We supply servo axes to a large maker of packaging machines, who reopens our prices every year. We need our own AC servo motor with a built-in absolute encoder, for the drives and cables already in the field.

1. Rating: 400 W, 1.27 N m at 3,000 rpm, 4.45 N m peak, 6,000 rpm at most. No brake.
2. Drive: 230 V class, 325 V link, 2.7 A continuous and 10 A peak per phase.
3. Rotor inertia: at most 0.25 kg cm², for short index moves.
4. Mounting: 60 mm square flange, pilot 50 h7 and 3 mm high, four M5 socket screws on a 70 mm circle, put in from the motor's side. Shaft 14 h6, tip 30 mm from the face, key 5 x 5 x 20 to DIN 6885, M4 end thread 15 mm deep.
5. Room: 120 mm behind the face. Cable exits may stand 50 mm above the axis on one side; elsewhere stay within the 60 mm square. Mass at most 1.6 kg.
6. Shaft load: 245 N radial, 20 mm from the face, and 74 N axial either way. Bearings last 20,000 h at 3,000 rpm without regreasing.
7. Position: 24 bits a turn over RS-485 from 5 V. Turns are counted with the drive off, from the cable's 3.6 V battery, at no more than 20 µA.
8. Heat: rated torque without pause at 40 °C, on an aluminium plate 250 x 250 x 6 mm.
9. Washdown: IP67, except at the plugs.
10. Our extension cables end 250 mm from the motor, in halves for latching plugs of 4.2 mm pitch: 2 x 2 for power, 3 x 3 for the encoder.
11. 50,000 a year at 95 euros each, with 3% off in each later year.
12. The maker is a small-motor works. It has nobody to insert coils by hand, and grinding capacity for one piece per motor.

The designer's answer:

**What the brief comes down to**

1. *Torque in a small, light rotor.* 1.27 N m × 314 rad/s is 399 W. Three cases rule: continuous torque at 40 °C (heat), 4.45 N m within 10 A (iron and magnets), and 245 N on the shaft end (bearings).

**Getting the torque from a 60 mm square**

2. *Rotor 26.2 mm across, stack 46.5 mm long.* Rated torque asks for a gap shear of 1.27 / (2π × 0.0131² × 0.0465) = 25 kPa. A rotor of 32 mm with the same D²L would be 31 mm long and save length, but inertia grows with D² then. As a solid steel cylinder the chosen rotor has 0.17 kg cm², and shaft ends, rings and encoder add about 0.05. The 32 mm rotor would reach about 0.30 and fail the limit.

3. *Ten poles, twelve teeth, one coil a tooth.* Eight poles would also suit twelve teeth, but give a winding factor of 0.87 against 0.93 and coarser cogging.

4. *Single teeth, wound in the open.* A one-piece stator has slot mouths of about 2.1 mm, through which a needle must pass, and the needle's lane costs copper. Hand insertion is ruled out. So the stator is twelve stacks of 0.5 mm sheets, each wound by machine, closed to a ring and laser-welded in outside grooves.

5. *58 turns of 0.5 mm wire, four coils in series a phase, in star.* I estimate 0.55 N m/A, so rated torque with drag takes 2.4 A. At 6,000 rpm the line voltage peaks at 0.55 × 628 × √2/√3 = 282 V with warm magnets, and about a tenth more when cold. More turns would save current but run into the 325 V link.

6. *Polyester film in the slots.* Polyimide would stand more heat, but the price decides for polyester, class 130 °C. Copper loss is 3 × 2.4² × 2.3 Ω × 1.41 = 56 W when hot, so this choice spends the thermal margin.

7. *Surface magnets under a glass band.* Ten 6.1 g neodymium arcs are bonded to the core. At 6,000 rpm each pulls with 0.0061 × 0.0116 × 628² = 28 N. If the bond let go, the 0.12 mm band would see about 8 MPa. The gap over the band is 0.4 mm.

**A shaft that carries belts**

8. *Bearings 6202 in front, 6000 behind, 71.5 mm apart.* The load hangs 29.5 mm ahead of the front one: 346 N there and 101 N at the rear. With 74 N axial and 40 N of preload, the front bearing's equivalent load is about 420 N, and (7,650/420)³ million turns are about 33,000 h. A 6001 behind is 28 mm across and would not pass the 27 mm stator bore. The 26 mm 6000 does, so both bearings go on the rotor before it enters.

9. *The front bearing locates, the rear one slides.* The front inner ring sits between a collar and a circlip, the outer one between housing and front plate. A wave washer loads the rear ring forward.

10. *C45 shaft, the one piece ground in the works.* Bending at the 14.3 mm circlip groove is 32 × 245 × 24.1 / (π × 14.3³) = 21 MPa. A notch factor of 4 for the groove makes that 84 MPa, against about 250 MPa that C45 bears in rotating bending. The core's loosest press, 0.005 mm, still gives about 15 MPa and holds about 30 N m at a friction of 0.12. That leaves out the roughness flattened in pressing, which may use up so small a press. Unless the loosest pairs are shown to hold 4.45 N m, the seat needs retaining compound too. Housing and shield seats are turned.

**Housing, bolts and water**

11. *One die-cast A380 housing with its flange.* An extruded tube with a separate flange needs cheaper tools, but adds a joint, a seal and screws to 50,000 motors a year. The price decides for casting, and aluminium keeps the mass down.

12. *Corners cut back, long faces without draft.* An 8.5 mm M5 head clears the nearest rib by 0.2 mm when its screw is centred. One degree of draft over 77 mm would thicken the ribs by 1.3 mm at the flange, so four slides form the sides.

13. *Seals at the shaft, the joints and the leads.* A 15 x 26 x 5 FKM lip seal runs on a hardened track. O-rings seal the front plate and both spigots of the rear shield. Under each cable block one FKM piece is gasket, lead grommet and sleeve for the cores.

**Reading the angle beside a hot motor**

14. *An optical disc on the motor's own bearings.* A magnet and chip on the axis is cheaper but falls short of 24 bits. A bought encoder with its own bearings costs more and takes length. The 32 mm glass disc sits on a turned hub, lit from in front and read from behind across 0.5 mm. Over the 81 mm back to the front bearing, aluminium outgrows steel by about 0.06 mm at 80 K, which that gap absorbs.

15. *Off-centre error is measured, not machined away.* Plays of 0.01 and 0.02 mm let the disc sit 0.015 mm off centre. Each motor is run against a reference and its error table stored.

16. *Turns come from a two-pole ring magnet and two magnetic latches,* so lamp and sensor stay off on the battery. The latches stand a quarter turn apart on the encoder board, beside the controller that counts, and clear the disc by 0.8 mm. A PPS body stands between board and hot shield.

**Leads**

17. *Flying leads.* The field cables end in free plug halves, so sockets on the body would need new cables. The encoder lead leaves at 45° to pass the power block. A crimped ferrule between ribs in each block takes pull and twist. Earth has its own screw in the housing.

**Making**

- Housing, front plate, rear shield, rear cover: die cast, then turned and drilled. Housing and cover are painted before turning.
- Sheets: stamped, with bonding varnish. The rotor core is baked to one pack and its bore reamed.
- Shaft: turned, keyway milled, seal track hardened, seats ground.
- Balancing rings and encoder hub: turned.
- Tooth insulators (PBT), encoder body (PPS), cable blocks (PA6): injection moulded, with draft. Gaskets are moulded in FKM.
- Slot and bore liners: die cut and formed hot.
- Bought: bearings, seals, magnets, banding tape, disc, sensor, screws, plugs, hot-surface sign.

**Assembly and service**

1. Stack, insulate and wind each tooth. Join two halves, weld the ring, solder on the connection board, varnish.
2. Warm the housing and drop the stator in along its pin. Fit the bore liner, earth lug and power lead, solder the phase cores in view through the open rear, and close the power block.
3. Press rings and core on the shaft, bond and band the magnets, balance, press on the bearings.
4. Guide the rotor in from the front and screw on the front plate with its seal.
5. Fit the shield, then encoder body, lamp, disc and board. Calibrate.
6. Close the cover. Plug the encoder lead in through its port and close its block. Press in the key, stick on the hot-surface sign and fit the plugs to the leads.

The shield has its own two screws. For service the encoder lead is unplugged and the cover comes off, while bearing and encoder stay set.

**Check against the brief**

1. Rating: to be tested. Little voltage is left for torque at 6,000 rpm with cold magnets.
2. Current: 2.4 A continuous, and peak torque within 10 A, by estimate; to be tested.
3. Inertia: met, at most about 0.22 kg cm² against 0.25.
4. Mounting: met on nominal sizes, except for room round the screw heads. The 0.2 mm between head and rib is less than the 0.25 mm that a screw can stand off centre in its 5.5 mm hole. The rib must be cut back beside the heads, and the fit tested on castings at their limits.
5. Room and mass: met, 106 mm of 120 behind the face, 44 mm of 50 above the axis, about 1.4 kg of 1.6 (1.1 fixed, 0.3 turning).
6. Shaft load and life: fatigue life met, about 33,000 h at the front bearing, the worse one. Grease life is to be tested, since the frame may run near 97 °C at rated torque. It halves with every 15 K above 70 °C, so 20,000 h here would take 20,000 × 2^(27/15) = 70,000 h at 70 °C, more than ordinary grease gives. Both bearings are therefore ordered with high-temperature polyurea grease. Before release its maker's life figure must be checked at the temperature that the heat test finds in the bearings, which may run hotter than the frame.
7. Position: 24-bit sensor; battery draw estimated at 15 µA. Both to be tested.
8. Heat: to be tested, and the weakest point. I estimate 125 °C in the winding against the film's 130 °C. No sensor lies in it, so the drive's overload model must guard it. Air under the rear cover may reach 100 °C, close to the lead socket's 105 °C. A frame at 97 °C burns whoever touches it. So the housing carries a 25 mm hot-surface sign on the cable side, where it stands 0.1 mm above the 60 mm square, far below the cable exits, and leaves the other three sides within it, and the instructions packed with each motor call for a guard on the packaging machine that keeps hands off but lets air through: holes of at most 6 mm, 20 mm or more from the motor. The heat test must also be run behind such a guard, which may cost the winding no more than 5 K. If the winding passes 130 °C, polyimide must replace the film. The guard also needs space outside the room in the brief: the buyer must be asked for it, and until the answer is in, the burn hazard stays open.
9. IP67: to be tested. The power block's two screw holes go through the wall and rely on thread locker.
10. Leads: met, about 300 mm each to reach 250 mm, with the plugs asked for.
11. Price: not costed. The one-piece casting, polyester film, turned seats and encoder without its own bearings serve it. Before tools are ordered, the whole motor must be costed against 95 euros and the 3% off in each later year.
12. Labour and grinding: met. Coils are machine wound and the works grinds only the shaft.

design.py (build123d, millimetres) builds the pieces and their assembly, and ends with product, the parts list, where each made piece names the folder of its shop programs. Its other words: bodies: what moves as one, the first standing still; joins: how the copies of a body hold; joints: a tree, each at 0 in the pose drawn; cables: drawn only; order: each copy with the way it comes from, and how far; show: about six seconds of the product at work; stands: false if it is held, hung or bolted down; mounted: what a wall, door or bench holds; in_place: wound, tied or threaded where it sits; yearly: how many are made in a year; spec: the ratings, loads, sizes and flows of such a product; drives: what moves each axis; tools: tool points with their payload; tolerances: datums, sizes and fits that matter, by piece. Part 1 of 3:

FILE: design.py
"""AC servo motor, 400 W, 230 V class: 60 mm flange, 12 slots, 10 poles, optical absolute encoder, flying leads.

Round pieces are built along their own z, which is the product's x: 0 at the mounting face, +y up.
"""
import functools
import math

from build123d import *


# ---- Mounting face: 60 mm servo flange, pilot 50 h7, four M5 bolts on PCD 70
SQUARE = 60
AXIS_HEIGHT = SQUARE / 2
FLANGE_T = 7.5
FLANGE_R = 5
BOLT_CIRCLE = 70
BOLT_HOLE = 5.5
PILOT_D = 50
PILOT_H = 3
EDGE = 0.3  # edge break and lead-in
LEAD_IN = 0.5

# ---- Body: four ribs on a round core, each a quarter turn on from the last
SEAM_Z = -85
REAR_Z = -106
VALLEY_R = 29.9
VALLEY_FILLET = 1
SCREW_RIB, SCREW_RIB_R = 20.1, 3
PLAIN_RIB, PLAIN_RIB_R = 19.2, 2.5
RIB_ROOT = 15
RIB_DRAFT = 2
TIE_AT = (-17.2, 26.9)
TIE_D = 3
TIE_LENGTH, TIE_HOLE, TIE_THREAD = 25, 3.4, 10.5
DOWEL_D, DOWEL_LENGTH, DOWEL_Z = 2, 8, -89
STOCK, FRONT_STOCK = 0.4, 0.8  # left on cast faces that are machined
CORE_DRAFT = 1.5
ROOT_R = 0.6  # where cast ribs and bosses meet a wall
HOT_SIGN, HOT_SIGN_R, HOT_SIGN_T, HOT_SIGN_X = 25, 2, 0.1, -19  # on top, between flange and power lead

# ---- Inside of the housing
WALL_Z = -5.5
BOSS_D, BOSS_Z, BOSS_CHAMFER = 40.5, -16.3, 2  # 2.5 clear of the coil heads
SHOULDER_D = 30.6
BORE_DRAFT = 0.6
COIL_ROOM_D = 53.4
WEB_T, WEB_Z = 3.5, -13
WINDOW_X, WINDOW_Z, WINDOW = -2.7, -76.5, (9, 4)
STATOR_PIN_Z, STATOR_PIN_LENGTH = -58, 4  # a dowel under the power block clocks the stator
EARTH_X, EARTH_Z = 6.2, -75.6
EARTH_D, EARTH_LENGTH, EARTH_WASHER_T = 3, 4, 0.7
SPOT_D, SPOT = 6, 0.1  # bare metal under the earth lug

# ---- Front plate and shaft seal 15 x 26 x 5
RECESS_D = 47.5
PLATE_BACK_Z, PLATE_NIP = -0.5, 0.2  # the plate stays clear of the recess's floor, so that its screws clamp the bearing
RECESS_Z = PLATE_BACK_Z - PLATE_NIP
PLATE_D, PLATE_Z = 47.2, 2.8
PLATE_SCREW_R, PLATE_SEAT_Z = 21.2, 1.2
PLATE_SCREW_ANGLES = (90, 210, 330)
PLATE_SCREW_D = 2
PLATE_SCREW_LENGTH, PLATE_HOLE, PLATE_THREAD = 6, 2.4, 5
NOTCH_W, NOTCH_EDGE = 5, 0.4
SEAL_D, SEAL_OD, SEAL_W = 15, 26, 5
SEAL_Z = -2.6
SEAL_STOP_D = 23
PLATE_RING_Z = -2.4

# ---- Bearings 6202 and 6000, shielded, clearance C3: bore, outside, width, inner ring's outside
FRONT_BEARING, FRONT_BEARING_Z = (15, 35, 11, 21.4), -15
REAR_BEARING, REAR_BEARING_Z = (10, 26, 8, 15.1), -85  # it passes the stator's bore on the finished rotor
NOSE_Z = FRONT_BEARING_Z + FRONT_BEARING[2]
CLIP_T, CLIP_GROOVE_D, CLIP_GROOVE_W = 1, 14.3, 1.1  # circlip DIN 471 15 x 1, ahead of the front inner ring
CLIP_BACK, CLIP_LUG, CLIP_GAP, CLIP_HOLE = 2.2, (3.4, 3.6), 3.3, 1.7
WAVE_OD, WAVE_ID, WAVE_T, WAVE_HIGH = 25.6, 21, 0.35, 1.4  # as fitted; 2 high when free
WAVE_PRESS = 0.3  # drawn so far into the outer ring that it presses on
WAVE_Z = REAR_BEARING_Z - WAVE_HIGH
CORD, GROOVE_W, GROOVE_DEPTH = 1, 1.4, 0.8  # O-rings
PLAY, COVER_PLAY = 0.04, 0.1  # off the diameter of a spigot
PRESS = 0.02  # of the key in its P9 keyway
CORE_PRESS, RING_PRESS = 0.03, 0.05  # the core's reamed bore is H7 on an r6 seat; the brass rings are tighter, since they grow more than the shaft when hot
BEARING_PRESS, BEARING_PLAY, REAR_PLAY = 0.005, 0.02, 0.01  # inner rings on seats in the middle of k5; the front outer ring is clamped and glued in a G6 bore, the rear one slides in H7
FRONT_K5, REAR_K5 = (0.001, 0.009), (0.001, 0.007)  # limits to ISO 286
FRONT_G6, REAR_H7 = (0.009, 0.025), (0, 0.021)
SHRINK_FIT = 0.08  # the housing grows 0.03 more than the stator when it is hot

# ---- Shaft 14 h6 with key DIN 6885 5 x 5 x 20
SHAFT_D, TIP_Z, TIP_CHAMFER = 14, 30, 0.8
STEP_Z, STEP_LENGTH = PILOT_H, 1.2  # a hub that is pushed home stops on the step, clear of the front plate
KEY_W, KEY_LENGTH, KEYWAY_DEPTH = 5, 20, 3
KEY_ANGLE = 50  # from the horizontal, as the shaft stands
TIP_THREAD, TIP_THREAD_DEPTH, TIP_SINK = 4, 15, 5.6
TRACK_D = 14.98  # under the seal, so that the front bearing passes without scoring it
COLLAR_D = 19.5
CORE_SEAT_D, CORE_SEAT_Z = 15, -70.5
NECK_D, NECK_Z = 12.5, -74.5
TAIL_D, TAIL_Z, TAIL_LEAD = 9.6, -89.5, 1
STUB_D, STUB_Z, STUB_PLAY = 8, -95, 0.01
HUB_SCREW_D, HUB_SCREW_LENGTH, STUB_THREAD = 3, 8, 7

# ---- Stator: twelve stacks of T-shaped laminations; the end sheets are cut back for the insulators' skirts
SLOTS = 12
SLOT_ANGLE = 360 / SLOTS
LEAD_SLOT = 96  # the angle of the slot that lies under the window
SHEET, SHEETS, END_SHEETS = 0.5, 93, 5
MAIN_SHEETS = SHEETS - 2 * END_SHEETS
STACK = SHEET * SHEETS
STACK_FRONT = -22
STACK_REAR = STACK_FRONT - STACK
STATOR_D, STATOR_BORE = 55, 27
TOOTH_W = 4.4
SHOE_ANGLE, SHOE_TIP, SHOE_BACK = 10.5, 0.5, 14.2
YOKE = 23.7
TONGUE_AT, TONGUE_R = 25.8, 0.7
WELD_GROOVE = 0.4  # at each joint, so that the bead lies under the fitting surface
BACK_GROOVE_AT, BACK_GROOVE_W = 26.1, 2.4  # for the winding fixture and the stator pin

# ---- Winding: 58 turns of 0.5 wire, grade 2, on each tooth, four coils in series a phase, in star
# With magnets at 100 C it gives 0.55 N m/A: 1.27 N m, after drag, at 2.4 A, and 4.45 N m within 10 A. A phase has 2.3 ohm at 20 C.
WIRE, ENAMEL, WIRE_PITCH = 0.5, 0.025, 0.566  # the pitch is the largest size over the enamel, IEC 60317
LAYERS = ((15, 0), (0.5, 13.5), (12, 0), (0.5, 7.5), (6, 0))  # each layer's first and last place, counted from the yoke
LAYER_RISE = WIRE_PITCH * math.sqrt(3) / 2  # each layer lies in the grooves of the last
CROSSOVER = (0, 1, 1.6, 2.6, 3.2)  # how far each layer stands over the first at the rear, where the wires cross
TAIL_R, TAIL_H = 0.8, 4.9
LINER_T, LINER_GAP = 0.2, 0.02
LINER_LAP = END_SHEETS * SHEET  # over the skirts, and past the stack
INNER_FLAP_END, OUTER_FLAP_END = 16.5, 15  # from the axis, along the middle of the slot
COIL_OUT, COIL_SIDE = YOKE - LINER_T, TOOTH_W / 2 + LINER_T
COIL_BED_R = 1  # the height and the corners of the bed that the coil's heads lie on
SKIRT_T, SKIRT_PLAY, CHEEK_GAP = 0.8, 0.03, 0.1
INNER_CHEEK_H = 3.2
OUTER_CHEEK_R, OUTER_CHEEK_H = 26.3, 4.6
STANDOFF_W, STANDOFF_H = 1.6, 5.6
PIN_D, PIN_LENGTH, PIN_SUNK, PIN_PRESS, PIN_CHAMFER = 1, 6.5, 3, 0.01, 0.15
PIN_AT = (24.9, COIL_SIDE + (WIRE_PITCH - WIRE - PIN_D) / 2)  # the first tail runs straight out along its pin
PHASES = "UuvVWwuUVvwW"  # tooth by tooth; small letters are wound against the phase
RING_BOARD_D, RING_BOARD_BORE, RING_BOARD_T = 53, 30, 1.6
RING_BOARD_Z = STACK_REAR - STANDOFF_H
PIN_HOLE = 1.2
LEAD_R, LEAD_SPREAD, LEAD_PAD = 20.6, 16, 2.4  # the cores lie flat on three pads of the board's rear face
FILM_T, FILM_W, FILM_SEAM, FILM_HOLE = 0.25, 11.5, 0.5, (6, 3)  # lines the bore round the coil pins

# ---- Rotor
POLES = 10
ROTOR_D, BAND_T = 26.2, 0.12
GLUE = 0.03
CORE_D = 20.4
MAGNET_ANGLE, MAGNET_LENGTH = 32, 46.2  # short of the stack, so that the rear ring presses on the core alone
NIB_W, NIB_H = 0.6, 0.5
RING_D, RING_T = 25, 1.5
RING_BORE = CORE_SEAT_D + CORE_PRESS - RING_PRESS

# ---- Rear bearing shield
SHIELD_Z = -80.5
SHIELD_FLANGE_D, SHIELD_FLANGE_Z = 57, -86.5
EAR_AT, EAR_R, EAR_THREAD = (15.2, 25.6), 2.3, 5.5  # three ears in the plain ribs: two screws and the dowel
SHIELD_RIM_BORE = 49
SHIELD_RING_Z = -82.7
SHIELD_BOSS_D, SHIELD_BOSS_Z = 33, -76.8
SHIELD_WEB_Z, SHIELD_BACK_Z = -85.7, -88.5
SHIELD_HOLE = 12
SHIELD_RIB_T, SHIELD_RIBS = 2.5, 6
SPIGOT_D, SPIGOT_Z, SPIGOT_RING_Z = 52, -91.5, -89.1
ENCODER_SEAT_D = 46
MOUNT_R, MOUNT_BOSS_D, MOUNT_BOSS_Z = 18, 6, -79.5
MOUNT_D, MOUNT_LENGTH, MOUNT_THREAD = 2.5, 6, 5
GUIDE_LENGTH, GUIDE_Z, GUIDE_HOLE = 16, -100, 2.05  # two dowels in the shield locate the encoder board, and so the sensor

# ---- Encoder
BODY_D, BODY_T, BODY_WALL, BODY_HOLE = 45.8, 1.8, 1.4, 20
BODY_FLOOR_Z = SHIELD_BACK_Z - BODY_T
GATE_FLAT_Y = 22.2  # a flat on the body's pilot keeps the gate's vestige clear of the shield's seat
POST_R, POST_D, POST_HOLE = 19.3, 4.4, 1.9
POST_SCREW_D, POST_SCREW_LENGTH = 2.2, 6.5
BOARD_D, BOARD_T, BOARD_Z, BOARD_BORE, BOARD_HOLE = 45, 1.6, -97.5, 8, 2.6
HUB_D, HUB_END_Z, HUB_FLOOR, HUB_FLANGE_D = 11, -96.8, 1.5, 18
DISC_D, DISC_T, DISC_Z = 32, 1, -95.6
DISC_SEAT_D, DISC_PLAY = 12, 0.02  # the disc's bore is ground true to its tracks
COUNTER_D, COUNTER_T, COUNTER_Z = 16, 2, -94.3  # the two-pole ring by which the turns are counted on the battery
TRACK_R = 13.8
SENSOR = (5, 5, 0.9)
RETICLE = (4, 4, 0.5)
LATCH, LATCH_R = (2.4, 2.9, 1.1), 11.5  # two, a quarter turn apart, outside the hub's flange
TURN_CHIP, TURN_CHIP_R = (5, 5, 0.9), 12.5
LAMP_BOARD, LAMP_BOARD_R, LAMP_BOARD_CORNER = (12, 9, 0.8), 15.6, 1
LAMP_PEG_X, LAMP_PEG_D, LAMP_PEG_HOLE = 4.2, 1.4, 1.7
LAMP = (3.2, 2.4, 1.2, 2.2)  # long, wide, high, lens
HEADER_R, HEADER_PITCH, HEADER_PIN, HEADER_HOLE, PIN_TAIL = 18.2, 2, 0.6, 0.8, 0.7
HEADER_COLLAR, HEADER_REACH, LAMP_SOCKET_H = 1.8, 5.6, 4.3
SOCKET, SOCKET_R, SOCKET_PITCH = (12, 4.05, 4.25), 18.8, 1.25  # JST GH, 7 ways, on the disc's side of the board
BOARD_PLUG, BOARD_PLUG_OUT = (10, 5.7, 3.2), 2.4

# ---- Rear cover
COVER_DRAFT = 1
COVER_END_T = 2.2
COVER_SEAT_DEPTH = 7
FLANGE_ROOM, EAR_POCKET_Z = 0.3, -88.5  # the cover lands on the housing, clear of the shield's flange, ears and screws
EAR_POCKET_R, EAR_POCKET_DRAFT = 3, 5  # at the mouth; ears and pockets both stay as cast, and the pockets' corners clear the ears' root radii
TIE_SEAT_Z = -100.6
RELIEF_R, RELIEF_X = 28.8, -13.9
PAD_X, PAD_Y, PAD_Z = (-10.5, 16.3), 32, -105
PORT_Z, PORT, PORT_R = -95.4, (12, 6), 2  # over the board's socket

# ---- Cable blocks, built upright about the middle of their base
BLOCK_DRAFT, BLOCK_R, BLOCK_EDGE = 2.5, 1.5, 0.6
BLOCK_WALL = 1.8
BLOCK_SEAT, BLOCK_HOLE, POCKET_R = 8.5, 2.9, 3.2
BLOCK_SCREW_D, BLOCK_SCREW_LENGTH, BLOCK_WASHER_T = 2.5, 12, 0.5
BLOCK_THREAD = 3.8
BLOCK_BOSS_R, POCKET_WALL = 2.8, 1.2
LIP, GASKET_T, SQUEEZE = 0.8, 1.6, 0.35
SADDLE, SADDLE_W, GROMMET_SUNK, GROMMET_END, GROMMET_SQUEEZE = 10.8, 12, 1.5, 5, 0.3  # from the mouth inward
FERRULE_AF, FERRULE_LENGTH, FERRULE_END, FERRULE_BITE = 7.8, 3, 9.5, 0.2  # crimped on the jacket, between two ribs of the block
SEAT_PLAY = 0.1  # round the ferrule and the lead
SLEEVE_T, POWER_SLEEVE, SIGNAL_SLEEVE = 0.9, 3.6, 7
CABLE_Z = 5.5
POWER_X, POWER_SIZE = -67, (27, 22.4, 13)
POWER_SCREWS = ((-2.5, -7.7), (-2.5, 7.7))
POWER_ARCH, POWER_LEAD = 9.4, 6.6
SIGNAL_X, SIGNAL_Y, SIGNAL_SIZE = -94.6, 3, (18.6, 26, 12)
SIGNAL_CUT = 6.6
SIGNAL_SCREWS = ((5.4, -9.4), (-5.4, 9.4))
SIGNAL_ARCH = 7.5
SIGNAL_LEAD = 5.5

# ---- Plugs of 4.2 mm pitch, built with the mating face on z = 0
WAY_PITCH, SILO, SILO_LENGTH = 4.2, 3.6, 9.5
POWER_PLUG = (9.6, 19.6)  # square, long
SIGNAL_PLUG = (13.4, 23)
CONTACT_D, CONTACT_LENGTH = 2.4, 14
POWER_SUNK, SIGNAL_SUNK = 0.6, 3
CORE, STRAND = 1.6, 0.8  # over the insulation, 0.75 mm2 and AWG 26
CORE_LAY = ((-1.7, 0.4), (0, 1.4), (1.7, 0.4), (0, -1.5))
LUG, LUG_BARREL = (2.4, 3.2), Location((3.6, 0, 1.7), (0, 70, 0))
LUG_T, LUG_ANGLE, LUG_ROOM = 0.8, -32, (6, 3.2)
BOOT = (17, 5, 14.5, 12.5, 13.5, 23)  # mouth and its length, waist and its place, neck and the whole length
BOOT_WALL, BOOT_GRIP, BOOT_STRETCH = 1.8, 4, 0.9
POWER_PLUG_AT = Plane((20, 31.6, 5.3), x_dir=(0.3, 0.47, 0.83), z_dir=(0.95, -0.23, -0.21))
SIGNAL_PLUG_AT = Plane((16.5, 48.3, 11.3), x_dir=(0.19, 0.92, 0.34), z_dir=(0.97, -0.13, -0.19))

PITCH = {2: 0.4, 2.5: 0.45, 3: 0.5, 4: 0.7}
UP = (Align.CENTER, Align.CENTER, Align.MIN)
DOWN = (Align.CENTER, Align.CENTER, Align.MAX)


def lean(height, degrees):
    return abs(height) * math.tan(math.radians(degrees))


def polar(radius, degrees):
    return radius * math.cos(math.radians(degrees)), radius * math.sin(math.radians(degrees))


def turned_by(point, degrees):
    return polar(math.hypot(*point), math.degrees(math.atan2(point[1], point[0])) + degrees)


def drilled(d, thread):
    """Depth of the tap drill under a blind thread."""
    return thread + 2 * PITCH[d]


TIES = [turned_by(TIE_AT, 90 * k) for k in range(4)]
BOLTS = [polar(BOLT_CIRCLE / 2, 45 + 90 * k) for k in range(4)]
PLATE_SCREWS = [polar(PLATE_SCREW_R, a) for a in PLATE_SCREW_ANGLES]
EARS = [turned_by(EAR_AT, 90 * k) for k in range(3)]
SHIELD_SCREWS, DOWEL_AT = EARS[::2], EARS[1]
MOUNTS = [(-MOUNT_R, 0), (MOUNT_R, 0)]
GUIDES = [turned_by(mount, 360 / SHIELD_RIBS) for mount in MOUNTS]
POSTS = [polar(POST_R, 45 + 90 * k) for k in range(4)]
TEETH = [LEAD_SLOT + SLOT_ANGLE * (k - 0.5) for k in range(SLOTS)]
STATOR_PIN_X = polar(STATOR_D / 2, TEETH[0])[0]
PINS = [turned_by((PIN_AT[0], side * PIN_AT[1]), a) for a in TEETH for side in (-1, 1)]
LEAD_ANGLES = [LEAD_SLOT + k * LEAD_SPREAD for k in (1, 0, -1)]  # U, V, W
LEAD_PADS = [polar(LEAD_R, a) for a in LEAD_ANGLES]
HEADER_PINS = [(side * HEADER_PITCH / 2, -HEADER_R) for side in (-1, 1)]
POWER_TAPS = [(y, POWER_X + x) for x, y in POWER_SCREWS]
SIGNAL_TAPS = [(SIGNAL_Y + y, SIGNAL_X + x) for x, y in SIGNAL_SCREWS]


def half_section(*points):
    """A section of (radius, z) points, to be revolved about z."""
    with BuildSketch(Plane.XZ) as section:
        Polygon(*points, align=None)
    return section.sketch


def ring_groove(radius, z, play=PLAY):
    """Section points of an O-ring groove in a spigot, toward -z."""
    root = radius + play / 2 - GROOVE_DEPTH
    return [(radius, z + GROOVE_W / 2), (root, z + GROOVE_W / 2), (root, z - GROOVE_W / 2), (radius, z - GROOVE_W / 2)]


@functools.cache
def tapped_hole(d, thread):
    """A blind tapped hole from z = 0 down, with the tap drill's run-on."""
    core, depth = (d - PITCH[d]) / 2, drilled(d, thread)
    with BuildPart() as hole:
        revolve(half_section((0, 0), (d / 2, 0), (d / 2, -thread), (core, -thread), (core, -depth), (0, -depth - lean(core, 20))), Axis.Z)
    return hole.part


def top_face(x, z, y):
    """A place on the motor's top, with its z pointing up."""
    return Plane((x, y, z), x_dir=(1, 0, 0), z_dir=(0, 1, 0))


def rear_face(x, y, z):
    """A place on a face that looks to the rear."""
    return Plane((x, y, z), x_dir=(1, 0, 0), z_dir=(0, 0, -1))


def body_outline():
    splay = lean(SQUARE / 2 - RIB_ROOT, RIB_DRAFT)
    with BuildSketch() as rib:
        Polygon((-SCREW_RIB - splay, RIB_ROOT), (PLAIN_RIB + splay, RIB_ROOT), (PLAIN_RIB, SQUARE / 2), (-SCREW_RIB, SQUARE / 2), align=None)
        fillet(rib.vertices().group_by(Axis.Y)[-1].sort_by(Axis.X)[0], SCREW_RIB_R)
        fillet(rib.vertices().group_by(Axis.Y)[-1].sort_by(Axis.X)[-1], PLAIN_RIB_R)
    with BuildSketch() as outline:
        Circle(VALLEY_R)
        with PolarLocations(0, 4):
            add(rib.sketch)
        fillet([v for v in outline.vertices() if abs(math.hypot(v.X, v.Y) - VALLEY_R) < 0.01], VALLEY_FILLET)
    return outline.sketch


# ---------------------------------------------------------------- housing
@functools.cache
def housing_outside():
    """The casting's outside: body, flange and pilot, with their stock."""
    with BuildPart() as outside:
        extrude(Pos(Z=-FLANGE_T) * body_outline(), FLANGE_T + SEAM_Z - STOCK, dir=(0, 0, 1))
        with BuildSketch(Plane.XY.offset(-FLANGE_T)):
            RectangleRounded(SQUARE, SQUARE, FLANGE_R)
        extrude(amount=FLANGE_T + FRONT_STOCK)
        with BuildSketch(Plane.XY.offset(FRONT_STOCK)):
            Circle(PILOT_D / 2 + 1.5 * STOCK)
        extrude(amount=PILOT_H + STOCK - FRONT_STOCK, taper=2 * CORE_DRAFT)
    return outside.part


@functools.cache
def housing_room():
    """The cored room for the stator, round the front bearing's boss and its six webs."""
    mouth = STATOR_D / 2 - STOCK / 2
    seat = mouth - lean(SEAM_Z - STACK_FRONT, BORE_DRAFT)
    with BuildPart() as room:
        revolve(half_section((0, SEAM_Z - STOCK), (mouth, SEAM_Z - STOCK), (seat, STACK_FRONT - STOCK), (COIL_ROOM_D / 2, STACK_FRONT - STOCK),
                             (COIL_ROOM_D / 2 - lean(STACK_FRONT - WALL_Z, CORE_DRAFT), WALL_Z),
                             (BOSS_D / 2 + lean(BOSS_Z - WALL_Z, 2 * CORE_DRAFT), WALL_Z), (BOSS_D / 2, BOSS_Z + BOSS_CHAMFER), (BOSS_D / 2 - BOSS_CHAMFER, BOSS_Z), (0, BOSS_Z)), Axis.Z)
        fillet(room.edges().group_by(Axis.Z)[-1], 1)
        with BuildSketch(Plane.XY.offset(WEB_Z)):
            with PolarLocations((BOSS_D + COIL_ROOM_D) / 4, 6, start_angle=PLATE_SCREW_ANGLES[0]):
                Rectangle(COIL_ROOM_D - BOSS_D, WEB_T)
        extrude(amount=WALL_Z - WEB_Z + 1, taper=-2 * CORE_DRAFT, mode=Mode.SUBTRACT)
        fillet(room.edges(Select.NEW), ROOT_R)
    return room.part


@functools.cache
def housing_casting():
    seat = FRONT_BEARING[1] / 2 - STOCK
    recess = RECESS_D / 2 - STOCK
    with BuildPart() as casting:
        add(housing_outside())
        add(housing_room(), mode=Mode.SUBTRACT)
        revolve(half_section((0, PILOT_H + STOCK), (recess, PILOT_H + STOCK), (recess - lean(PILOT_H - RECESS_Z, 2 * CORE_DRAFT), RECESS_Z + STOCK), (seat, RECESS_Z + STOCK),
                             (seat - lean(FRONT_BEARING_Z - RECESS_Z, CORE_DRAFT), FRONT_BEARING_Z + STOCK), (SHOULDER_D / 2 - STOCK, FRONT_BEARING_Z + STOCK),
                             (SHOULDER_D / 2 - 1.5 * STOCK, BOSS_Z), (0, BOSS_Z)), Axis.Z, mode=Mode.SUBTRACT)
        with Locations(*[(x, y, -FLANGE_T) for x, y in BOLTS]):
            Cone(BOLT_HOLE / 2 - 1.5 * STOCK, BOLT_HOLE / 2 - STOCK / 2, FLANGE_T + FRONT_STOCK, align=UP, mode=Mode.SUBTRACT)
    return casting.part


def make_housing():
    seat, pilot, bore = (FRONT_BEARING[1] + BEARING_PLAY) / 2, PILOT_D / 2, STATOR_D / 2
    with BuildPart() as housing:
        add(housing_casting())
        # mounting face, pilot, plate recess and bearing seat
        revolve(half_section((0, 2 * PILOT_H), (SQUARE, 2 * PILOT_H), (SQUARE, 0), (pilot, 0), (pilot, PILOT_H - EDGE), (pilot - EDGE, PILOT_H), (RECESS_D / 2, PILOT_H),
                             (RECESS_D / 2, RECESS_Z), (seat + EDGE, RECESS_Z), (seat, RECESS_Z - 2 * EDGE), (seat, FRONT_BEARING_Z), (SHOULDER_D / 2, FRONT_BEARING_Z),
                             (SHOULDER_D / 2, BOSS_Z - 1), (0, BOSS_Z - 1)), Axis.Z, mode=Mode.SUBTRACT)
        # rear face and stator seat
        revolve(half_section((0, SEAM_Z - 1), (SQUARE, SEAM_Z - 1), (SQUARE, SEAM_Z), (bore + EDGE, SEAM_Z), (bore, SEAM_Z + 2 * EDGE), (bore, STACK_FRONT), (0, STACK_FRONT)),
                Axis.Z, mode=Mode.SUBTRACT)
        chamfer(housing.faces().sort_by(Axis.Z)[0].outer_wire().edges(), EDGE)
        with Locations(*BOLTS):
            CounterSinkHole(BOLT_HOLE / 2, BOLT_HOLE / 2 + EDGE, FLANGE_T + 0.5, 90)
        with Locations(*[(x, y, RECESS_Z) for x, y in PLATE_SCREWS]):
            add(tapped_hole(PLATE_SCREW_D, PLATE_THREAD), mode=Mode.SUBTRACT)
        with Locations(*[rear_face(x, y, SEAM_Z) for x, y in TIES]):
            add(tapped_hole(TIE_D, TIE_THREAD), mode=Mode.SUBTRACT)
        with Locations(*[rear_face(x, y, SEAM_Z) for x, y in SHIELD_SCREWS]):
            add(tapped_hole(PLATE_SCREW_D, EAR_THREAD), mode=Mode.SUBTRACT)
        with Locations((*DOWEL_AT, DOWEL_Z)):
            Cylinder(DOWEL_D / 2, DOWEL_LENGTH + 1, align=UP, mode=Mode.SUBTRACT)
        # window, screw holes and the stator pin's hole under the power block
        with BuildSketch(top_face(WINDOW_X, WINDOW_Z, SQUARE / 2)):
            SlotOverall(*WINDOW)
        with BuildSketch(*[top_face(x, z, SQUARE / 2) for x, z in POWER_TAPS]):
            Circle(BLOCK_SCREW_D / 2)
        with BuildSketch(top_face(EARTH_X, EARTH_Z, SQUARE / 2)):
            Circle(EARTH_D / 2)
        with BuildSketch(top_face(STATOR_PIN_X, STATOR_PIN_Z, SQUARE / 2)):
            Circle(DOWEL_D / 2)
        extrude(amount=-6, mode=Mode.SUBTRACT)
        with Locations(top_face(EARTH_X, EARTH_Z, SQUARE / 2)):
            Cylinder(SPOT_D / 2, SPOT, align=DOWN, mode=Mode.SUBTRACT)
    return housing.part


# ---------------------------------------------------------------- front plate
@functools.cache
def plate_casting():
    spigot, rim = FRONT_BEARING[1] / 2 + STOCK, PLATE_D / 2
    with BuildPart() as casting:
        revolve(half_section((SEAL_OD / 2 - STOCK, PLATE_Z), (rim - lean(PLATE_Z - PLATE_BACK_Z, CORE_DRAFT), PLATE_Z), (rim, PLATE_BACK_Z - STOCK),
                             (spigot + lean(NOSE_Z - PLATE_BACK_Z, CORE_DRAFT), PLATE_BACK_Z - STOCK), (spigot, NOSE_Z - STOCK), (SEAL_STOP_D / 2 - 1.5 * STOCK, NOSE_Z - STOCK),
                             (SEAL_STOP_D / 2 - STOCK, SEAL_Z + STOCK), (SEAL_OD / 2 - STOCK - lean(PLATE_Z - SEAL_Z, 2 * CORE_DRAFT), SEAL_Z + STOCK)), Axis.Z)
        with BuildSketch(Plane.XY.offset(PLATE_SEAT_Z)):
            with PolarLocations(PLATE_SCREW_R + NOTCH_W / 2, len(PLATE_SCREW_ANGLES), start_angle=PLATE_SCREW_ANGLES[0]):
                SlotOverall(2 * NOTCH_W, NOTCH_W)
        extrude(amount=PLATE_Z - PLATE_SEAT_Z, taper=-5, mode=Mode.SUBTRACT)
        fillet([e for e in casting.faces().sort_by(Axis.Z)[-1].outer_wire().edges() if math.hypot(e.center().X, e.center().Y) < rim - NOTCH_EDGE], NOTCH_EDGE)
    return casting.part


def make_front_plate():
    spigot, seat = (FRONT_BEARING[1] - PLAY) / 2, SEAL_OD / 2
    with BuildPart() as plate:
        add(plate_casting())
        # the spigot's nose clamps the outer ring of the front bearing
        revolve(half_section((seat + LEAD_IN, PLATE_Z), (PLATE_D, PLATE_Z), (PLATE_D, PLATE_BACK_Z), (spigot, PLATE_BACK_Z), *ring_groove(spigot, PLATE_RING_Z),
                             (spigot, NOSE_Z + EDGE), (spigot - EDGE, NOSE_Z), (SHOULDER_D / 2, NOSE_Z), (SHOULDER_D / 2 - STOCK, NOSE_Z + STOCK), (SEAL_STOP_D / 2, NOSE_Z + STOCK),
                             (SEAL_STOP_D / 2, SEAL_Z), (seat, SEAL_Z), (seat, PLATE_Z - LEAD_IN)), Axis.Z, mode=Mode.INTERSECT)
        with Locations(*PLATE_SCREWS):
            Hole(PLATE_HOLE / 2)
    return plate.part


# ---------------------------------------------------------------- shaft and rotor
def shaft_profile():
    """(radius, z) from the tip to the encoder's end."""
    out, front, collar, core = SHAFT_D / 2, (FRONT_BEARING[0] + BEARING_PRESS) / 2, COLLAR_D / 2, (CORE_SEAT_D + CORE_PRESS) / 2
    rear, stub, collar_z = (REAR_BEARING[0] + BEARING_PRESS) / 2, (STUB_D - STUB_PLAY) / 2, STACK_FRONT + RING_T
    rear_z = REAR_BEARING_Z + REAR_BEARING[2]
    return [(out - TIP_CHAMFER, TIP_Z), (out, TIP_Z - TIP_CHAMFER), (out, STEP_Z + STEP_LENGTH), (TRACK_D / 2, STEP_Z), (TRACK_D / 2, NOSE_Z), (front, NOSE_Z), (front, FRONT_BEARING_Z),
            (collar, FRONT_BEARING_Z), (collar, collar_z), (core, collar_z), (core, CORE_SEAT_Z), (NECK_D / 2, NECK_Z), (NECK_D / 2, rear_z),
            (rear, rear_z), (rear, REAR_BEARING_Z), (TAIL_D / 2, REAR_BEARING_Z - TAIL_LEAD), (TAIL_D / 2, TAIL_Z), (stub, TAIL_Z), (stub, STUB_Z + EDGE), (stub - EDGE, STUB_Z)]


def make_shaft():
    with BuildPart() as shaft:
        revolve(half_section((0, TIP_Z), *shaft_profile(), (0, STUB_Z)), Axis.Z)
        with BuildSketch(Plane.XY.offset(NOSE_Z + CLIP_T)):
            Circle(COLLAR_D / 2)
            Circle(CLIP_GROOVE_D / 2, mode=Mode.SUBTRACT)
        extrude(amount=-CLIP_GROOVE_W, mode=Mode.SUBTRACT)
        with Locations((0, 0, TIP_Z)):
            add(tapped_hole(TIP_THREAD, TIP_THREAD_DEPTH), mode=Mode.SUBTRACT)
            Cone(0, TIP_SINK / 2, TIP_SINK / 2, align=DOWN, mode=Mode.SUBTRACT)
        with Locations(rear_face(0, 0, STUB_Z)):
            add(tapped_hole(HUB_SCREW_D, STUB_THREAD), mode=Mode.SUBTRACT)
        with BuildSketch(Plane.YZ.offset(SHAFT_D / 2 - KEYWAY_DEPTH)):
            with Locations((0, TIP_Z)):
                SlotOverall(2 * KEY_LENGTH, KEY_W - PRESS, rotation=90)
        extrude(amount=KEY_W, mode=Mode.SUBTRACT)
    return shaft.part


def make_key():
    with BuildPart() as key:
        with BuildSketch(Plane.YZ):
            SlotOverall(2 * KEY_LENGTH, KEY_W, rotation=90)
        extrude(amount=KEY_W)
        split(bisect_by=Plane.XY, keep=Keep.BOTTOM)
        chamfer([e for face in (key.faces().sort_by(Axis.X)[0], key.faces().sort_by(Axis.X)[-1]) for e in face.edges() if e.center().Z < -1], 0.2)
    return key.part


def rotor_outline():
    with BuildSketch() as outline:
        Circle(CORE_D / 2)
        with PolarLocations(CORE_D / 2, POLES, start_angle=180 / POLES):
            Rectangle(2 * NIB_H, NIB_W)  # the nibs clock the sheets in the stacking fixture, and space the magnets
    return outline.sketch


def make_rotor_lamination():
    with BuildPart() as lamination:
        extrude(rotor_outline(), SHEET)
        Hole(CORE_SEAT_D / 2)
    return lamination.part


def make_magnet():
    inner, outer = CORE_D / 2 + GLUE, ROTOR_D / 2 - BAND_T - GLUE
    with BuildPart() as magnet:
        revolve(Rot(Z=-MAGNET_ANGLE / 2) * half_section((inner, 0), (outer, 0), (outer, MAGNET_LENGTH), (inner, MAGNET_LENGTH)), Axis.Z, MAGNET_ANGLE)
    return magnet.part


def make_magnet_band():
    """Glass tape, wound wet over the magnets, whatever their size, and cured."""
    with BuildPart() as band:
        Cylinder(ROTOR_D / 2, MAGNET_LENGTH, align=UP)
        Hole(ROTOR_D / 2 - BAND_T)
    return band.part


def make_balancing_ring():
    bore, rim = RING_BORE / 2, RING_D / 2
    with BuildPart() as ring:
        revolve(half_section((bore, 0), (rim, 0), (rim, RING_T - EDGE), (rim - EDGE, RING_T), (bore + EDGE, RING_T), (bore, RING_T - EDGE)), Axis.Z)
    return ring.part


# ---------------------------------------------------------------- stator
def segment(flank):
    """One tooth along +x with its share of the yoke, from its flank; a groove down its back, and half a weld groove at each joint."""
    half, outer = SLOT_ANGLE / 2, (STATOR_D + SHRINK_FIT) / 2
    yoke = flank[-1][0]
    flank = [*flank, (yoke, lean(yoke, half)), polar(outer - WELD_GROOVE, half), polar(outer, half - math.degrees(2 * WELD_GROOVE / outer))]
    other = [(x, -y) for x, y in flank]
    with BuildSketch() as outline:
        with BuildLine():
            Polyline(*flank)
            Polyline(*other)
            ThreePointArc(flank[0], (STATOR_BORE / 2, 0), other[0])
            ThreePointArc(flank[-1], (outer, 0), other[-1])
        make_face()
        with Locations((BACK_GROOVE_AT, 0)):
            Rectangle(outer, BACK_GROOVE_W, align=(Align.MIN, Align.CENTER), mode=Mode.SUBTRACT)
        fillet([v for v in outline.vertices() if abs(v.Y) < TOOTH_W], SHEET / 2)
    return outline.sketch


def segment_outline():
    """With a shoe on the tooth; a tongue on one joint, its groove on the other."""
    bore = STATOR_BORE / 2
    with BuildSketch() as outline:
        add(segment([polar(bore, SHOE_ANGLE), polar(bore + SHOE_TIP, SHOE_ANGLE), (SHOE_BACK, TOOTH_W / 2), (YOKE, TOOTH_W / 2)]))
        with Locations(polar(TONGUE_AT, SLOT_ANGLE / 2)):
            Circle(TONGUE_R - 0.02)
        with Locations(polar(TONGUE_AT, -SLOT_ANGLE / 2)):
            Circle(TONGUE_R, mode=Mode.SUBTRACT)
    return outline.sketch


def end_outline():
    side = TOOTH_W / 2 - SKIRT_T - SKIRT_PLAY
    return segment([(math.sqrt((STATOR_BORE / 2) ** 2 - side ** 2), side), (YOKE + SKIRT_T + SKIRT_PLAY, side)])


def make_stator_lamination():
    with BuildPart() as lamination:
        extrude(segment_outline(), SHEET, dir=(0, 0, 1))
    return lamination.part


def make_end_lamination():
    with BuildPart() as lamination:
        extrude(end_outline(), SHEET, dir=(0, 0, 1))
    return lamination.part


def slot_middle(x, off=0.0):
    """The point at x on a line that runs along the middle of the slot, off to the tooth's side."""
    return x, lean(x, SLOT_ANGLE / 2) - off / math.cos(math.radians(SLOT_ANGLE / 2))


def tooth_sector(start, end):
    """A tooth's share of the ring between two values of x, short of its neighbours."""
    (a, b), (c, e) = slot_middle(start, CHEEK_GAP), slot_middle(end, CHEEK_GAP)
    with BuildSketch() as sector:
        Polygon((a, -b), (c, -e), (c, e), (a, b), align=None)
        Circle(OUTER_CHEEK_R, mode=Mode.INTERSECT)
        Circle(STATOR_BORE / 2, mode=Mode.SUBTRACT)
    return sector.sketch


def make_insulator():
    """Caps one end of a tooth: a bed for the coil between two cheeks, a skirt under the liner in each slot, two pin holes and a rest for the board."""
    inside, bed = STATOR_BORE / 2 - 1, SHOE_BACK + LINER_T
    with BuildPart() as insulator:
        with BuildSketch(Plane.YZ.offset(SHOE_BACK)):
            SlotOverall(2 * COIL_SIDE, 2 * COIL_BED_R)
            split(bisect_by=Plane.XZ, keep=Keep.BOTTOM)
        extrude(amount=YOKE - SHOE_BACK + LINER_T)
        extrude(tooth_sector(inside, bed), INNER_CHEEK_H, taper=0.6)
        with BuildSketch():
            add(tooth_sector(YOKE, STATOR_D / 2))
            with Locations((BACK_GROOVE_AT, 0)):
                Rectangle(1, STATOR_BORE, align=(Align.MIN, Align.CENTER), mode=Mode.SUBTRACT)  # a flat, to pass the stator pin
        extrude(amount=OUTER_CHEEK_H, taper=0.6)
        with BuildSketch() as skirts:
            add(tooth_sector(inside, YOKE + SKIRT_T))
            Rectangle(STATOR_D, TOOTH_W - 2 * SKIRT_T, mode=Mode.SUBTRACT)
            with Locations(*[((SHOE_BACK + YOKE) / 2, side * (TOOTH_W + STATOR_BORE) / 2) for side in (-1, 1)]):
                Rectangle(YOKE - SHOE_BACK, STATOR_BORE, mode=Mode.SUBTRACT)
            fillet([v for v in skirts.vertices() if v.X > YOKE + SKIRT_T / 2 and abs(v.Y) < TOOTH_W / 2], SHEET / 2)
        extrude(amount=CHEEK_GAP - LINER_LAP)
        with BuildSketch(Plane.XY.offset(OUTER_CHEEK_H)):
            with Locations((PIN_AT[0], 0)):
                Circle(STANDOFF_W / 2)
        extrude(amount=STANDOFF_H - OUTER_CHEEK_H, taper=1)
        with Locations(*[(PIN_AT[0], side * PIN_AT[1], OUTER_CHEEK_H) for side in (-1, 1)]):
            Cylinder((PIN_D - PIN_PRESS) / 2, PIN_SUNK, align=DOWN, mode=Mode.SUBTRACT)
    return insulator.part


def liner_corners():
    """The liner's outer face: inner flap, inner leg, the tooth's flank, the yoke, and the outer flap, which laps over the inner."""
    under = LINER_T + 2 * LINER_GAP
    return [turned_by((INNER_FLAP_END, -under), SLOT_ANGLE / 2), slot_middle(SHOE_BACK, under), (SHOE_BACK, TOOTH_W / 2), (YOKE, TOOTH_W / 2),
            slot_middle(YOKE, LINER_GAP), turned_by((OUTER_FLAP_END, -LINER_GAP), SLOT_ANGLE / 2)]


CUFF_START = TOOTH_W / 2 + 2.5 * LINER_T


def folded(corners):
    """The film's section, from the corners of its outer face; each fold has an inside radius of one thickness."""
    outer = [Vector(point) for point in corners]
    inward = [(b - a).normalized().rotate(Axis.Z, 90) for a, b in zip(outer, outer[1:])]
    inner = [point + (m + n) * LINER_T / (1 + m.dot(n)) for point, m, n in zip(outer, [inward[0], *inward], [*inward, inward[-1]])]
    with BuildSketch() as section:
        with BuildLine():
            FilletPolyline(*outer, radius=2 * LINER_T)
            FilletPolyline(*inner, radius=LINER_T)
            for end in (0, -1):
                Line(outer[end], inner[end])
        make_face()
    return section.sketch


def make_slot_liner():
    """Film that wraps one side of a coil, against the core and the next phase; the flaps stand open while the tooth is wound. Yoke leg and outer flap run on past the stack."""
    corners = liner_corners()
    with BuildPart() as liner:
        extrude(folded(corners), STACK / 2, both=True)
        extrude(folded([(YOKE, CUFF_START), *corners[-2:]]), STACK / 2 + LINER_LAP, both=True)
    return liner.part


def make_bore_liner():
    """Film rolled to the housing's bore, with a hole on +x for the phase cores, and its seam opposite."""
    outer = STATOR_D / 2 - GLUE
    with BuildPart() as film:
        with BuildSketch():
            Circle(outer)
            Circle(outer - FILM_T, mode=Mode.SUBTRACT)
            Rectangle(STATOR_D, FILM_SEAM, align=(Align.MAX, Align.CENTER), mode=Mode.SUBTRACT)
        extrude(amount=-FILM_W)
        with BuildSketch(Plane.YZ):
            with Locations((0, WINDOW_Z - STACK_REAR)):
                SlotOverall(*FILM_HOLE)
        extrude(amount=STATOR_D, mode=Mode.SUBTRACT)
    return film.part


def coil_runs():
    """Where the wire runs through the two slots, as (place, layer), in the order of winding."""
    runs = []
    for layer, (first, last) in enumerate(LAYERS):
        for turn in range(round(abs(last - first)) + 1):
            x = COIL_OUT - (first + math.copysign(turn, last - first) + 0.5) * WIRE_PITCH
            runs += [(Vector(x, side * (COIL_SIDE + WIRE_PITCH / 2 + layer * LAYER_RISE)), layer) for side in (1, -1)]
    return runs


def corner(start, before, after, radius, traverse=0.0):
    """A quarter turn from one direction to another: an arc's three points, or a curve's four if the wire moves along the tooth meanwhile."""
    centre = start + after * radius
    end = centre + before * radius + Vector(traverse, 0)
    handle = 4 / 3 * lean(radius, 22.5)
    return [start, start + before * handle, end - after * handle, end] if traverse else [start, centre + (before - after).normalized() * radius, end]


def coil_tail(run):
    """From its slot a tail rises past the heads and runs over them to lie against its pin: its bend and its straight, away from the stack."""
    rear, to_pin, off = Vector(0, 0, -1), Vector(PIN_AT[0], math.copysign(PIN_AT[1], run.Y)) - run, (PIN_D + WIRE) / 2
    out = to_pin.normalized().rotate(Axis.Z, math.copysign(math.degrees(math.asin(off / to_pin.length)), run.Y))
    bend = corner(run + rear * (STACK / 2 + TAIL_H - TAIL_R), rear, out, TAIL_R)
    return [bend, [bend[2], bend[2] + out * (math.sqrt(to_pin.length ** 2 - off ** 2) + PIN_D / 2 - TAIL_R)]]


def coil_heads():
    """Front and rear in turn: the runs that each head joins, its height from the middle of the stack, its corners' radius, and the traverse in each corner."""
    runs, first_r, heads = coil_runs(), COIL_BED_R + WIRE_PITCH / 2, []
    for k, ((a, below), (b, layer)) in enumerate(zip(runs, runs[1:])):
        rise = CROSSOVER[below] + (layer - below) * WIRE_PITCH if k % 2 else layer * LAYER_RISE
        first = 0 if layer > below else (b.X - a.X) / 2  # a wire that climbs to the next layer first rises clear
        heads.append((a, b, STACK / 2 + first_r + rise, first_r + below * LAYER_RISE, (first, b.X - a.X - first)))
    return heads


def coil_path():
    """The wire's centre line about the middle of the stack, as the points of its lines and corners."""
    runs = coil_runs()
    path = [points[::-1] for points in coil_tail(runs[0][0])[::-1]]
    for k, (a, b, top, radius, (first, second)) in enumerate(coil_heads()):
        out, across = (Vector(0, 0, -1), Vector(0, 1)) if k % 2 else (Vector(0, 0, 1), Vector(0, -1))
        up = corner(a + out * (top - radius), out, across, radius, first)
        down = corner(b + out * top - across * radius - Vector(second, 0), across, -out, radius, second)
        path += [[path[-1][-1], up[0]], up, [up[-1], down[0]], down]
    tail = coil_tail(runs[-1][0])
    return [*path, [path[-1][-1], tail[0][0]], *tail]


def make_coil():
    kinds = {2: Edge.make_line, 3: Edge.make_three_point_arc, 4: Edge.make_bezier}
    path = Wire([kinds[len(points)](*points) for points in coil_path()])
    with BuildPart() as coil:
        with BuildSketch(Plane(path @ 0, z_dir=path % 0)):
            Circle(WIRE / 2 + ENAMEL)
        sweep(path=path, clean=False)
    return coil.part


def make_coil_pin():
    """The end that sits in the insulator is knurled."""
    with BuildPart() as pin:
        Cylinder(PIN_D / 2, PIN_LENGTH, align=UP)
        chamfer(pin.edges().filter_by(GeomType.CIRCLE), PIN_CHAMFER)
    return pin.part


def seen_from_rear(points):
    """Boards face the rear: their x runs against the motor's."""
    return [(-x, y) for x, y in points]


def make_connection_board():
    with BuildPart() as board:
        with BuildSketch():
            Circle(RING_BOARD_D / 2)
            Circle(RING_BOARD_BORE / 2, mode=Mode.SUBTRACT)
            with Locations(*seen_from_rear(PINS)):
                Circle(PIN_HOLE / 2, mode=Mode.SUBTRACT)
        extrude(amount=RING_BOARD_T)
    return board.part


# ---------------------------------------------------------------- rear shield
@functools.cache
def shield_casting():
    rim, spigot, seat = STATOR_D / 2 + STOCK, SPIGOT_D / 2 + STOCK, REAR_BEARING[1] / 2 - STOCK
    slope = 0.3  # draft over the height of each wall
    with BuildPart() as casting:
        with BuildSketch(Plane.XY.offset(SHIELD_FLANGE_Z - STOCK)) as flange:
            Circle(SHIELD_FLANGE_D / 2)
            with Locations(*EARS):
                Circle(EAR_R)
            fillet([v for v in flange.vertices() if any(abs(math.dist((v.X, v.Y), ear) - EAR_R) < 0.01 for ear in EARS) and math.hypot(v.X, v.Y) < SHIELD_FLANGE_D / 2 + 0.01], ROOT_R)
        extrude(amount=SEAM_Z - SHIELD_FLANGE_Z + 2 * STOCK, taper=2 * CORE_DRAFT)
        with Locations((0, 0, SEAM_Z)):
            Hole(spigot)
        revolve(half_section((seat, SHIELD_BOSS_Z), (SHIELD_BOSS_D / 2, SHIELD_BOSS_Z), (SHIELD_BOSS_D / 2 + slope, SHIELD_WEB_Z),
                             (SHIELD_RIM_BORE / 2 - slope, SHIELD_WEB_Z), (SHIELD_RIM_BORE / 2, SHIELD_Z), (rim, SHIELD_Z), (rim + slope, SEAM_Z + STOCK),
                             (rim + slope, SHIELD_FLANGE_Z - STOCK), (spigot + slope, SHIELD_FLANGE_Z - STOCK), (spigot, SPIGOT_Z - STOCK),
                             (ENCODER_SEAT_D / 2 - STOCK, SPIGOT_Z - STOCK), (ENCODER_SEAT_D / 2 - STOCK - slope, SHIELD_BACK_Z - STOCK),
                             (SHIELD_HOLE / 2 - STOCK, SHIELD_BACK_Z - STOCK), (SHIELD_HOLE / 2 - STOCK - slope, WAVE_Z + STOCK), (seat - slope, WAVE_Z + STOCK)), Axis.Z)
        fillet([e for e in casting.edges().filter_by(GeomType.CIRCLE) if abs(e.center().Z - SHIELD_WEB_Z) < 0.01], 1)
        with BuildSketch(Plane.XY.offset(SHIELD_WEB_Z)):
            with PolarLocations((SHIELD_BOSS_D + SHIELD_RIM_BORE) / 4, SHIELD_RIBS):
                Rectangle((SHIELD_RIM_BORE - SHIELD_BOSS_D) / 2 + 2, SHIELD_RIB_T)
        extrude(amount=SHIELD_Z - SHIELD_WEB_Z - 1.5, taper=2 * CORE_DRAFT)
        fillet(casting.edges(Select.NEW), ROOT_R)
        with BuildSketch(Plane.XY.offset(SHIELD_WEB_Z)):
            with Locations(*MOUNTS, *GUIDES):
                Circle(MOUNT_BOSS_D / 2)
        extrude(amount=MOUNT_BOSS_Z - SHIELD_WEB_Z, taper=2 * CORE_DRAFT)
    return casting.part

def make_rear_shield():
    rim, spigot, seat = (STATOR_D - PLAY) / 2, (SPIGOT_D - COVER_PLAY) / 2, (REAR_BEARING[1] + REAR_PLAY) / 2
    with BuildPart() as shield:
        add(shield_casting())
        revolve(half_section((seat + EDGE, SHIELD_BOSS_Z), (rim - LEAD_IN, SHIELD_BOSS_Z), (rim - LEAD_IN, SHIELD_Z), (rim, SHIELD_Z - LEAD_IN), *ring_groove(rim, SHIELD_RING_Z),
                             (rim, SEAM_Z), (SQUARE, SEAM_Z), (SQUARE, SHIELD_FLANGE_Z), (spigot, SHIELD_FLANGE_Z), *ring_groove(spigot, SPIGOT_RING_Z, COVER_PLAY),
                             (spigot, SPIGOT_Z + LEAD_IN), (spigot - LEAD_IN, SPIGOT_Z), (ENCODER_SEAT_D / 2 + EDGE, SPIGOT_Z), (ENCODER_SEAT_D / 2, SPIGOT_Z + EDGE),
                             (ENCODER_SEAT_D / 2, SHIELD_BACK_Z), (SHIELD_HOLE / 2, SHIELD_BACK_Z), (SHIELD_HOLE / 2, WAVE_Z), (seat, WAVE_Z), (seat, SHIELD_BOSS_Z - EDGE)),
                Axis.Z, mode=Mode.INTERSECT)
        with Locations(*[rear_face(x, y, SHIELD_BACK_Z) for x, y in MOUNTS]):
            add(tapped_hole(MOUNT_D, MOUNT_THREAD), mode=Mode.SUBTRACT)
        with Locations(*[(x, y, SHIELD_BACK_Z) for x, y in GUIDES]):
            Cylinder(DOWEL_D / 2, GUIDE_Z + GUIDE_LENGTH - SHIELD_BACK_Z + 1, align=UP, mode=Mode.SUBTRACT)
        with Locations(*[(x, y, SEAM_Z) for x, y in SHIELD_SCREWS]):
            Hole(PLATE_HOLE / 2)
        with Locations((*DOWEL_AT, SEAM_Z)):
            Hole(DOWEL_D / 2 + 0.05)
    return shield.part


# ---------------------------------------------------------------- encoder
def make_encoder_body():
    wall = BODY_D / 2 - BODY_WALL
    slope = lean(BOARD_Z - SHIELD_BACK_Z, 1)
    with BuildPart() as body:
        revolve(half_section((BODY_HOLE / 2, SHIELD_BACK_Z), (BODY_D / 2, SHIELD_BACK_Z), (BODY_D / 2 - slope, BOARD_Z), (wall + slope, BOARD_Z), (wall, BODY_FLOOR_Z),
                             (BODY_HOLE / 2 + slope / 2, BODY_FLOOR_Z)), Axis.Z)
        with BuildSketch(Plane.XY.offset(BOARD_Z)):
            with PolarLocations(POST_R, len(POSTS), start_angle=45):
                Circle(POST_D / 2)
                Rectangle(wall + BODY_WALL / 2 - POST_R, POST_D / 2, align=(Align.MIN, Align.CENTER))
        extrude(amount=BODY_FLOOR_Z - BOARD_Z, taper=-0.6)
        with BuildSketch(Plane.XY.offset(BOARD_Z)):
            with Locations(*POSTS):
                Circle(POST_HOLE / 2)
        extrude(amount=POST_SCREW_LENGTH, taper=0.5, mode=Mode.SUBTRACT)
        with Locations(*[(x, y, SHIELD_BACK_Z) for x, y in MOUNTS]):
            Cylinder(BLOCK_HOLE / 2, 2 * BODY_T, mode=Mode.SUBTRACT)
        with Locations(*[(x, y, SHIELD_BACK_Z) for x, y in GUIDES]):
            Cylinder(DOWEL_D / 2 + 0.1, 2 * BODY_T, mode=Mode.SUBTRACT)
        with BuildSketch(Plane.XY.offset(BOARD_Z)):
            with Locations((0, wall)):
                Rectangle(SOCKET[0] + 1, 2 * BODY_WALL + 1)
        extrude(amount=BODY_FLOOR_Z - BOARD_Z, taper=3, mode=Mode.SUBTRACT)  # the way in for the plug
        split(bisect_by=top_face(0, 0, GATE_FLAT_Y), keep=Keep.BOTTOM)  # the gate's flat, on the floor's edge in that opening
        with Locations(*[(side * LAMP_PEG_X, -LAMP_BOARD_R, BODY_FLOOR_Z) for side in (-1, 1)]):
            Cylinder(LAMP_PEG_D / 2, 1.5 * LAMP_BOARD[2], align=DOWN)
        with Locations((0, -HEADER_R, SHIELD_BACK_Z)):
            Box(2.5 * HEADER_PITCH, 1.2 * HEADER_PITCH, 2 * BODY_T, mode=Mode.SUBTRACT)  # room for the lamp pins' solder tails
    return body.part


def hub_profile():
    """The seats for the counter magnet and the disc face the same way as the bore, and are turned with it."""
    hub, seat, flange = HUB_D / 2, DISC_SEAT_D / 2, HUB_FLANGE_D / 2
    return [(hub - EDGE, TAIL_Z), (hub, TAIL_Z - EDGE), (hub, COUNTER_Z), (seat - EDGE / 2, COUNTER_Z), (seat, COUNTER_Z - EDGE), (seat, DISC_Z), (flange, DISC_Z), (flange, HUB_END_Z)]


def make_encoder_hub():
    floor = HUB_END_Z + HUB_FLOOR
    with BuildPart() as hub:
        revolve(half_section(*hub_profile(), (TIE_HOLE / 2, HUB_END_Z), (TIE_HOLE / 2, floor), (STUB_D / 2, floor), (STUB_D / 2, TAIL_Z - EDGE), (STUB_D / 2 + EDGE, TAIL_Z)), Axis.Z)
    return hub.part


def make_code_disc():
    with BuildPart() as disc:
        Cylinder(DISC_D / 2, DISC_T, align=UP)
        Hole((DISC_SEAT_D + DISC_PLAY) / 2)
    return disc.part


def make_counter_magnet():
    with BuildPart() as magnet:
        Cylinder(COUNTER_D / 2, COUNTER_T, align=UP)
        Hole(HUB_D / 2 + GLUE)
    return magnet.part


def make_encoder_board():
    with BuildPart() as board:
        with BuildSketch():
            Circle(BOARD_D / 2)
            Circle(BOARD_BORE / 2, mode=Mode.SUBTRACT)
            with Locations(*POSTS):
                Circle(BOARD_HOLE / 2, mode=Mode.SUBTRACT)
            with Locations(*seen_from_rear(GUIDES)):
                Circle(GUIDE_HOLE / 2, mode=Mode.SUBTRACT)
            with Locations(*HEADER_PINS):
                Circle(HEADER_HOLE / 2, mode=Mode.SUBTRACT)
        extrude(amount=BOARD_T)
    return board.part


def make_lamp_board():
    with BuildPart() as board:
        with BuildSketch():
            RectangleRounded(*LAMP_BOARD[:2], LAMP_BOARD_CORNER)
            with Locations((-LAMP_PEG_X, 0), (LAMP_PEG_X, 0)):
                Circle(LAMP_PEG_HOLE / 2, mode=Mode.SUBTRACT)
            with Locations(*[(x, y + LAMP_BOARD_R) for x, y in HEADER_PINS]):
                Circle(HEADER_HOLE / 2, mode=Mode.SUBTRACT)
        extrude(amount=LAMP_BOARD[2])
    return board.part


def make_lamp():
    length, width, height, lens = LAMP
    with BuildPart() as lamp:
        Box(length, width, height, align=UP)
        with Locations((0, 0, height)):
            Sphere(lens / 2)
    return lamp.part


def make_lamp_pin():
    """A header pin, whose collar stands on the lamp board, on z = 0."""
    with BuildPart() as pin:
        Cylinder(HEADER_PIN, HEADER_COLLAR, align=UP)
        with Locations((0, 0, -LAMP_BOARD[2] - PIN_TAIL)):
            Cylinder(HEADER_PIN / 2, HEADER_REACH + LAMP_BOARD[2] + PIN_TAIL, align=UP)
    return pin.part


def make_lamp_socket():
    """It stands on the encoder board, on z = 0, and its funnels find the lamp pins as the board comes down its dowels."""
    with BuildPart() as socket:
        Box(2 * HEADER_PITCH, HEADER_PITCH, LAMP_SOCKET_H, align=UP)
        with Locations(*[(x, 0) for x, _ in HEADER_PINS]):
            Cylinder(HEADER_PIN / 2, BOARD_T + PIN_TAIL, align=DOWN)
        with Locations(*[(x, 0, LAMP_SOCKET_H) for x, _ in HEADER_PINS]):
            CounterSinkHole(HEADER_PIN / 2, HEADER_PIN + 0.1, LAMP_SOCKET_H - EDGE, 90)
    return socket.part


def make_chip(size):
    with BuildPart() as chip:
        Box(*size, align=UP)
    return chip.part


def make_board_socket():
    with BuildPart() as socket:
        Box(*SOCKET, align=UP)
        with Locations((0, SOCKET[1] / 2 + BOARD_PLUG_OUT, SOCKET[2] / 2)):
            Box(*BOARD_PLUG, align=(Align.CENTER, Align.MAX, Align.CENTER), mode=Mode.SUBTRACT)
    return socket.part


# ---------------------------------------------------------------- rear cover
@functools.cache
def cover_casting():
    mouth, length = SPIGOT_D / 2 - STOCK / 2, SEAM_Z + STOCK - REAR_Z
    floor, recess, ledge = REAR_Z + COVER_END_T, SHIELD_FLANGE_D / 2 + FLANGE_ROOM - STOCK, SHIELD_FLANGE_Z - FLANGE_ROOM + STOCK
    with BuildPart() as casting:
        extrude(Pos(Z=SEAM_Z + STOCK) * body_outline(), length, dir=(0, 0, -1), taper=COVER_DRAFT)
        # the pad under the encoder block
        with BuildSketch(Plane.XY.offset(PAD_Z)):
            with Locations((PAD_X[0], SPIGOT_D / 2)):
                Rectangle(PAD_X[1] - PAD_X[0], PAD_Y + STOCK / 2 - SPIGOT_D / 2, align=Align.MIN)
        extrude(amount=SEAM_Z + STOCK - PAD_Z, taper=-COVER_DRAFT)
        # each screw rib ends short, to sink its screw's head
        with BuildSketch(Plane.XY.offset(TIE_SEAT_Z)) as relief:
            with Locations((RELIEF_X, SQUARE / 2 + 5)):
                Rectangle(8, 16, align=Align.MAX)
            Circle(RELIEF_R, mode=Mode.SUBTRACT)
            fillet(relief.vertices().group_by(Axis.X)[-1].sort_by(Axis.Y)[0], 0.8)
        pocket = extrude(amount=REAR_Z - TIE_SEAT_Z - 1, taper=-CORE_DRAFT, mode=Mode.PRIVATE)
        with PolarLocations(0, 4):
            add(pocket, mode=Mode.SUBTRACT)
        revolve(half_section((0, SEAM_Z + STOCK), (recess, SEAM_Z + STOCK), (recess - STOCK / 2, ledge), (mouth, ledge), (mouth - lean(floor - ledge, CORE_DRAFT), floor), (0, floor)),
                Axis.Z, mode=Mode.SUBTRACT)
        # pockets for the shield's ears and screws
        for ears, z in ((SHIELD_SCREWS, EAR_POCKET_Z), ([DOWEL_AT], SHIELD_FLANGE_Z - FLANGE_ROOM - STOCK)):
            with Locations(*[(x, y, z) for x, y in ears]):
                Cone(EAR_POCKET_R - lean(SEAM_Z + STOCK - z, EAR_POCKET_DRAFT), EAR_POCKET_R, SEAM_Z + STOCK - z, align=UP, mode=Mode.SUBTRACT)
        fillet([e for e in casting.edges().filter_by(GeomType.CIRCLE) if abs(e.center().Z - floor) < 0.01], 1.5)
    return casting.part
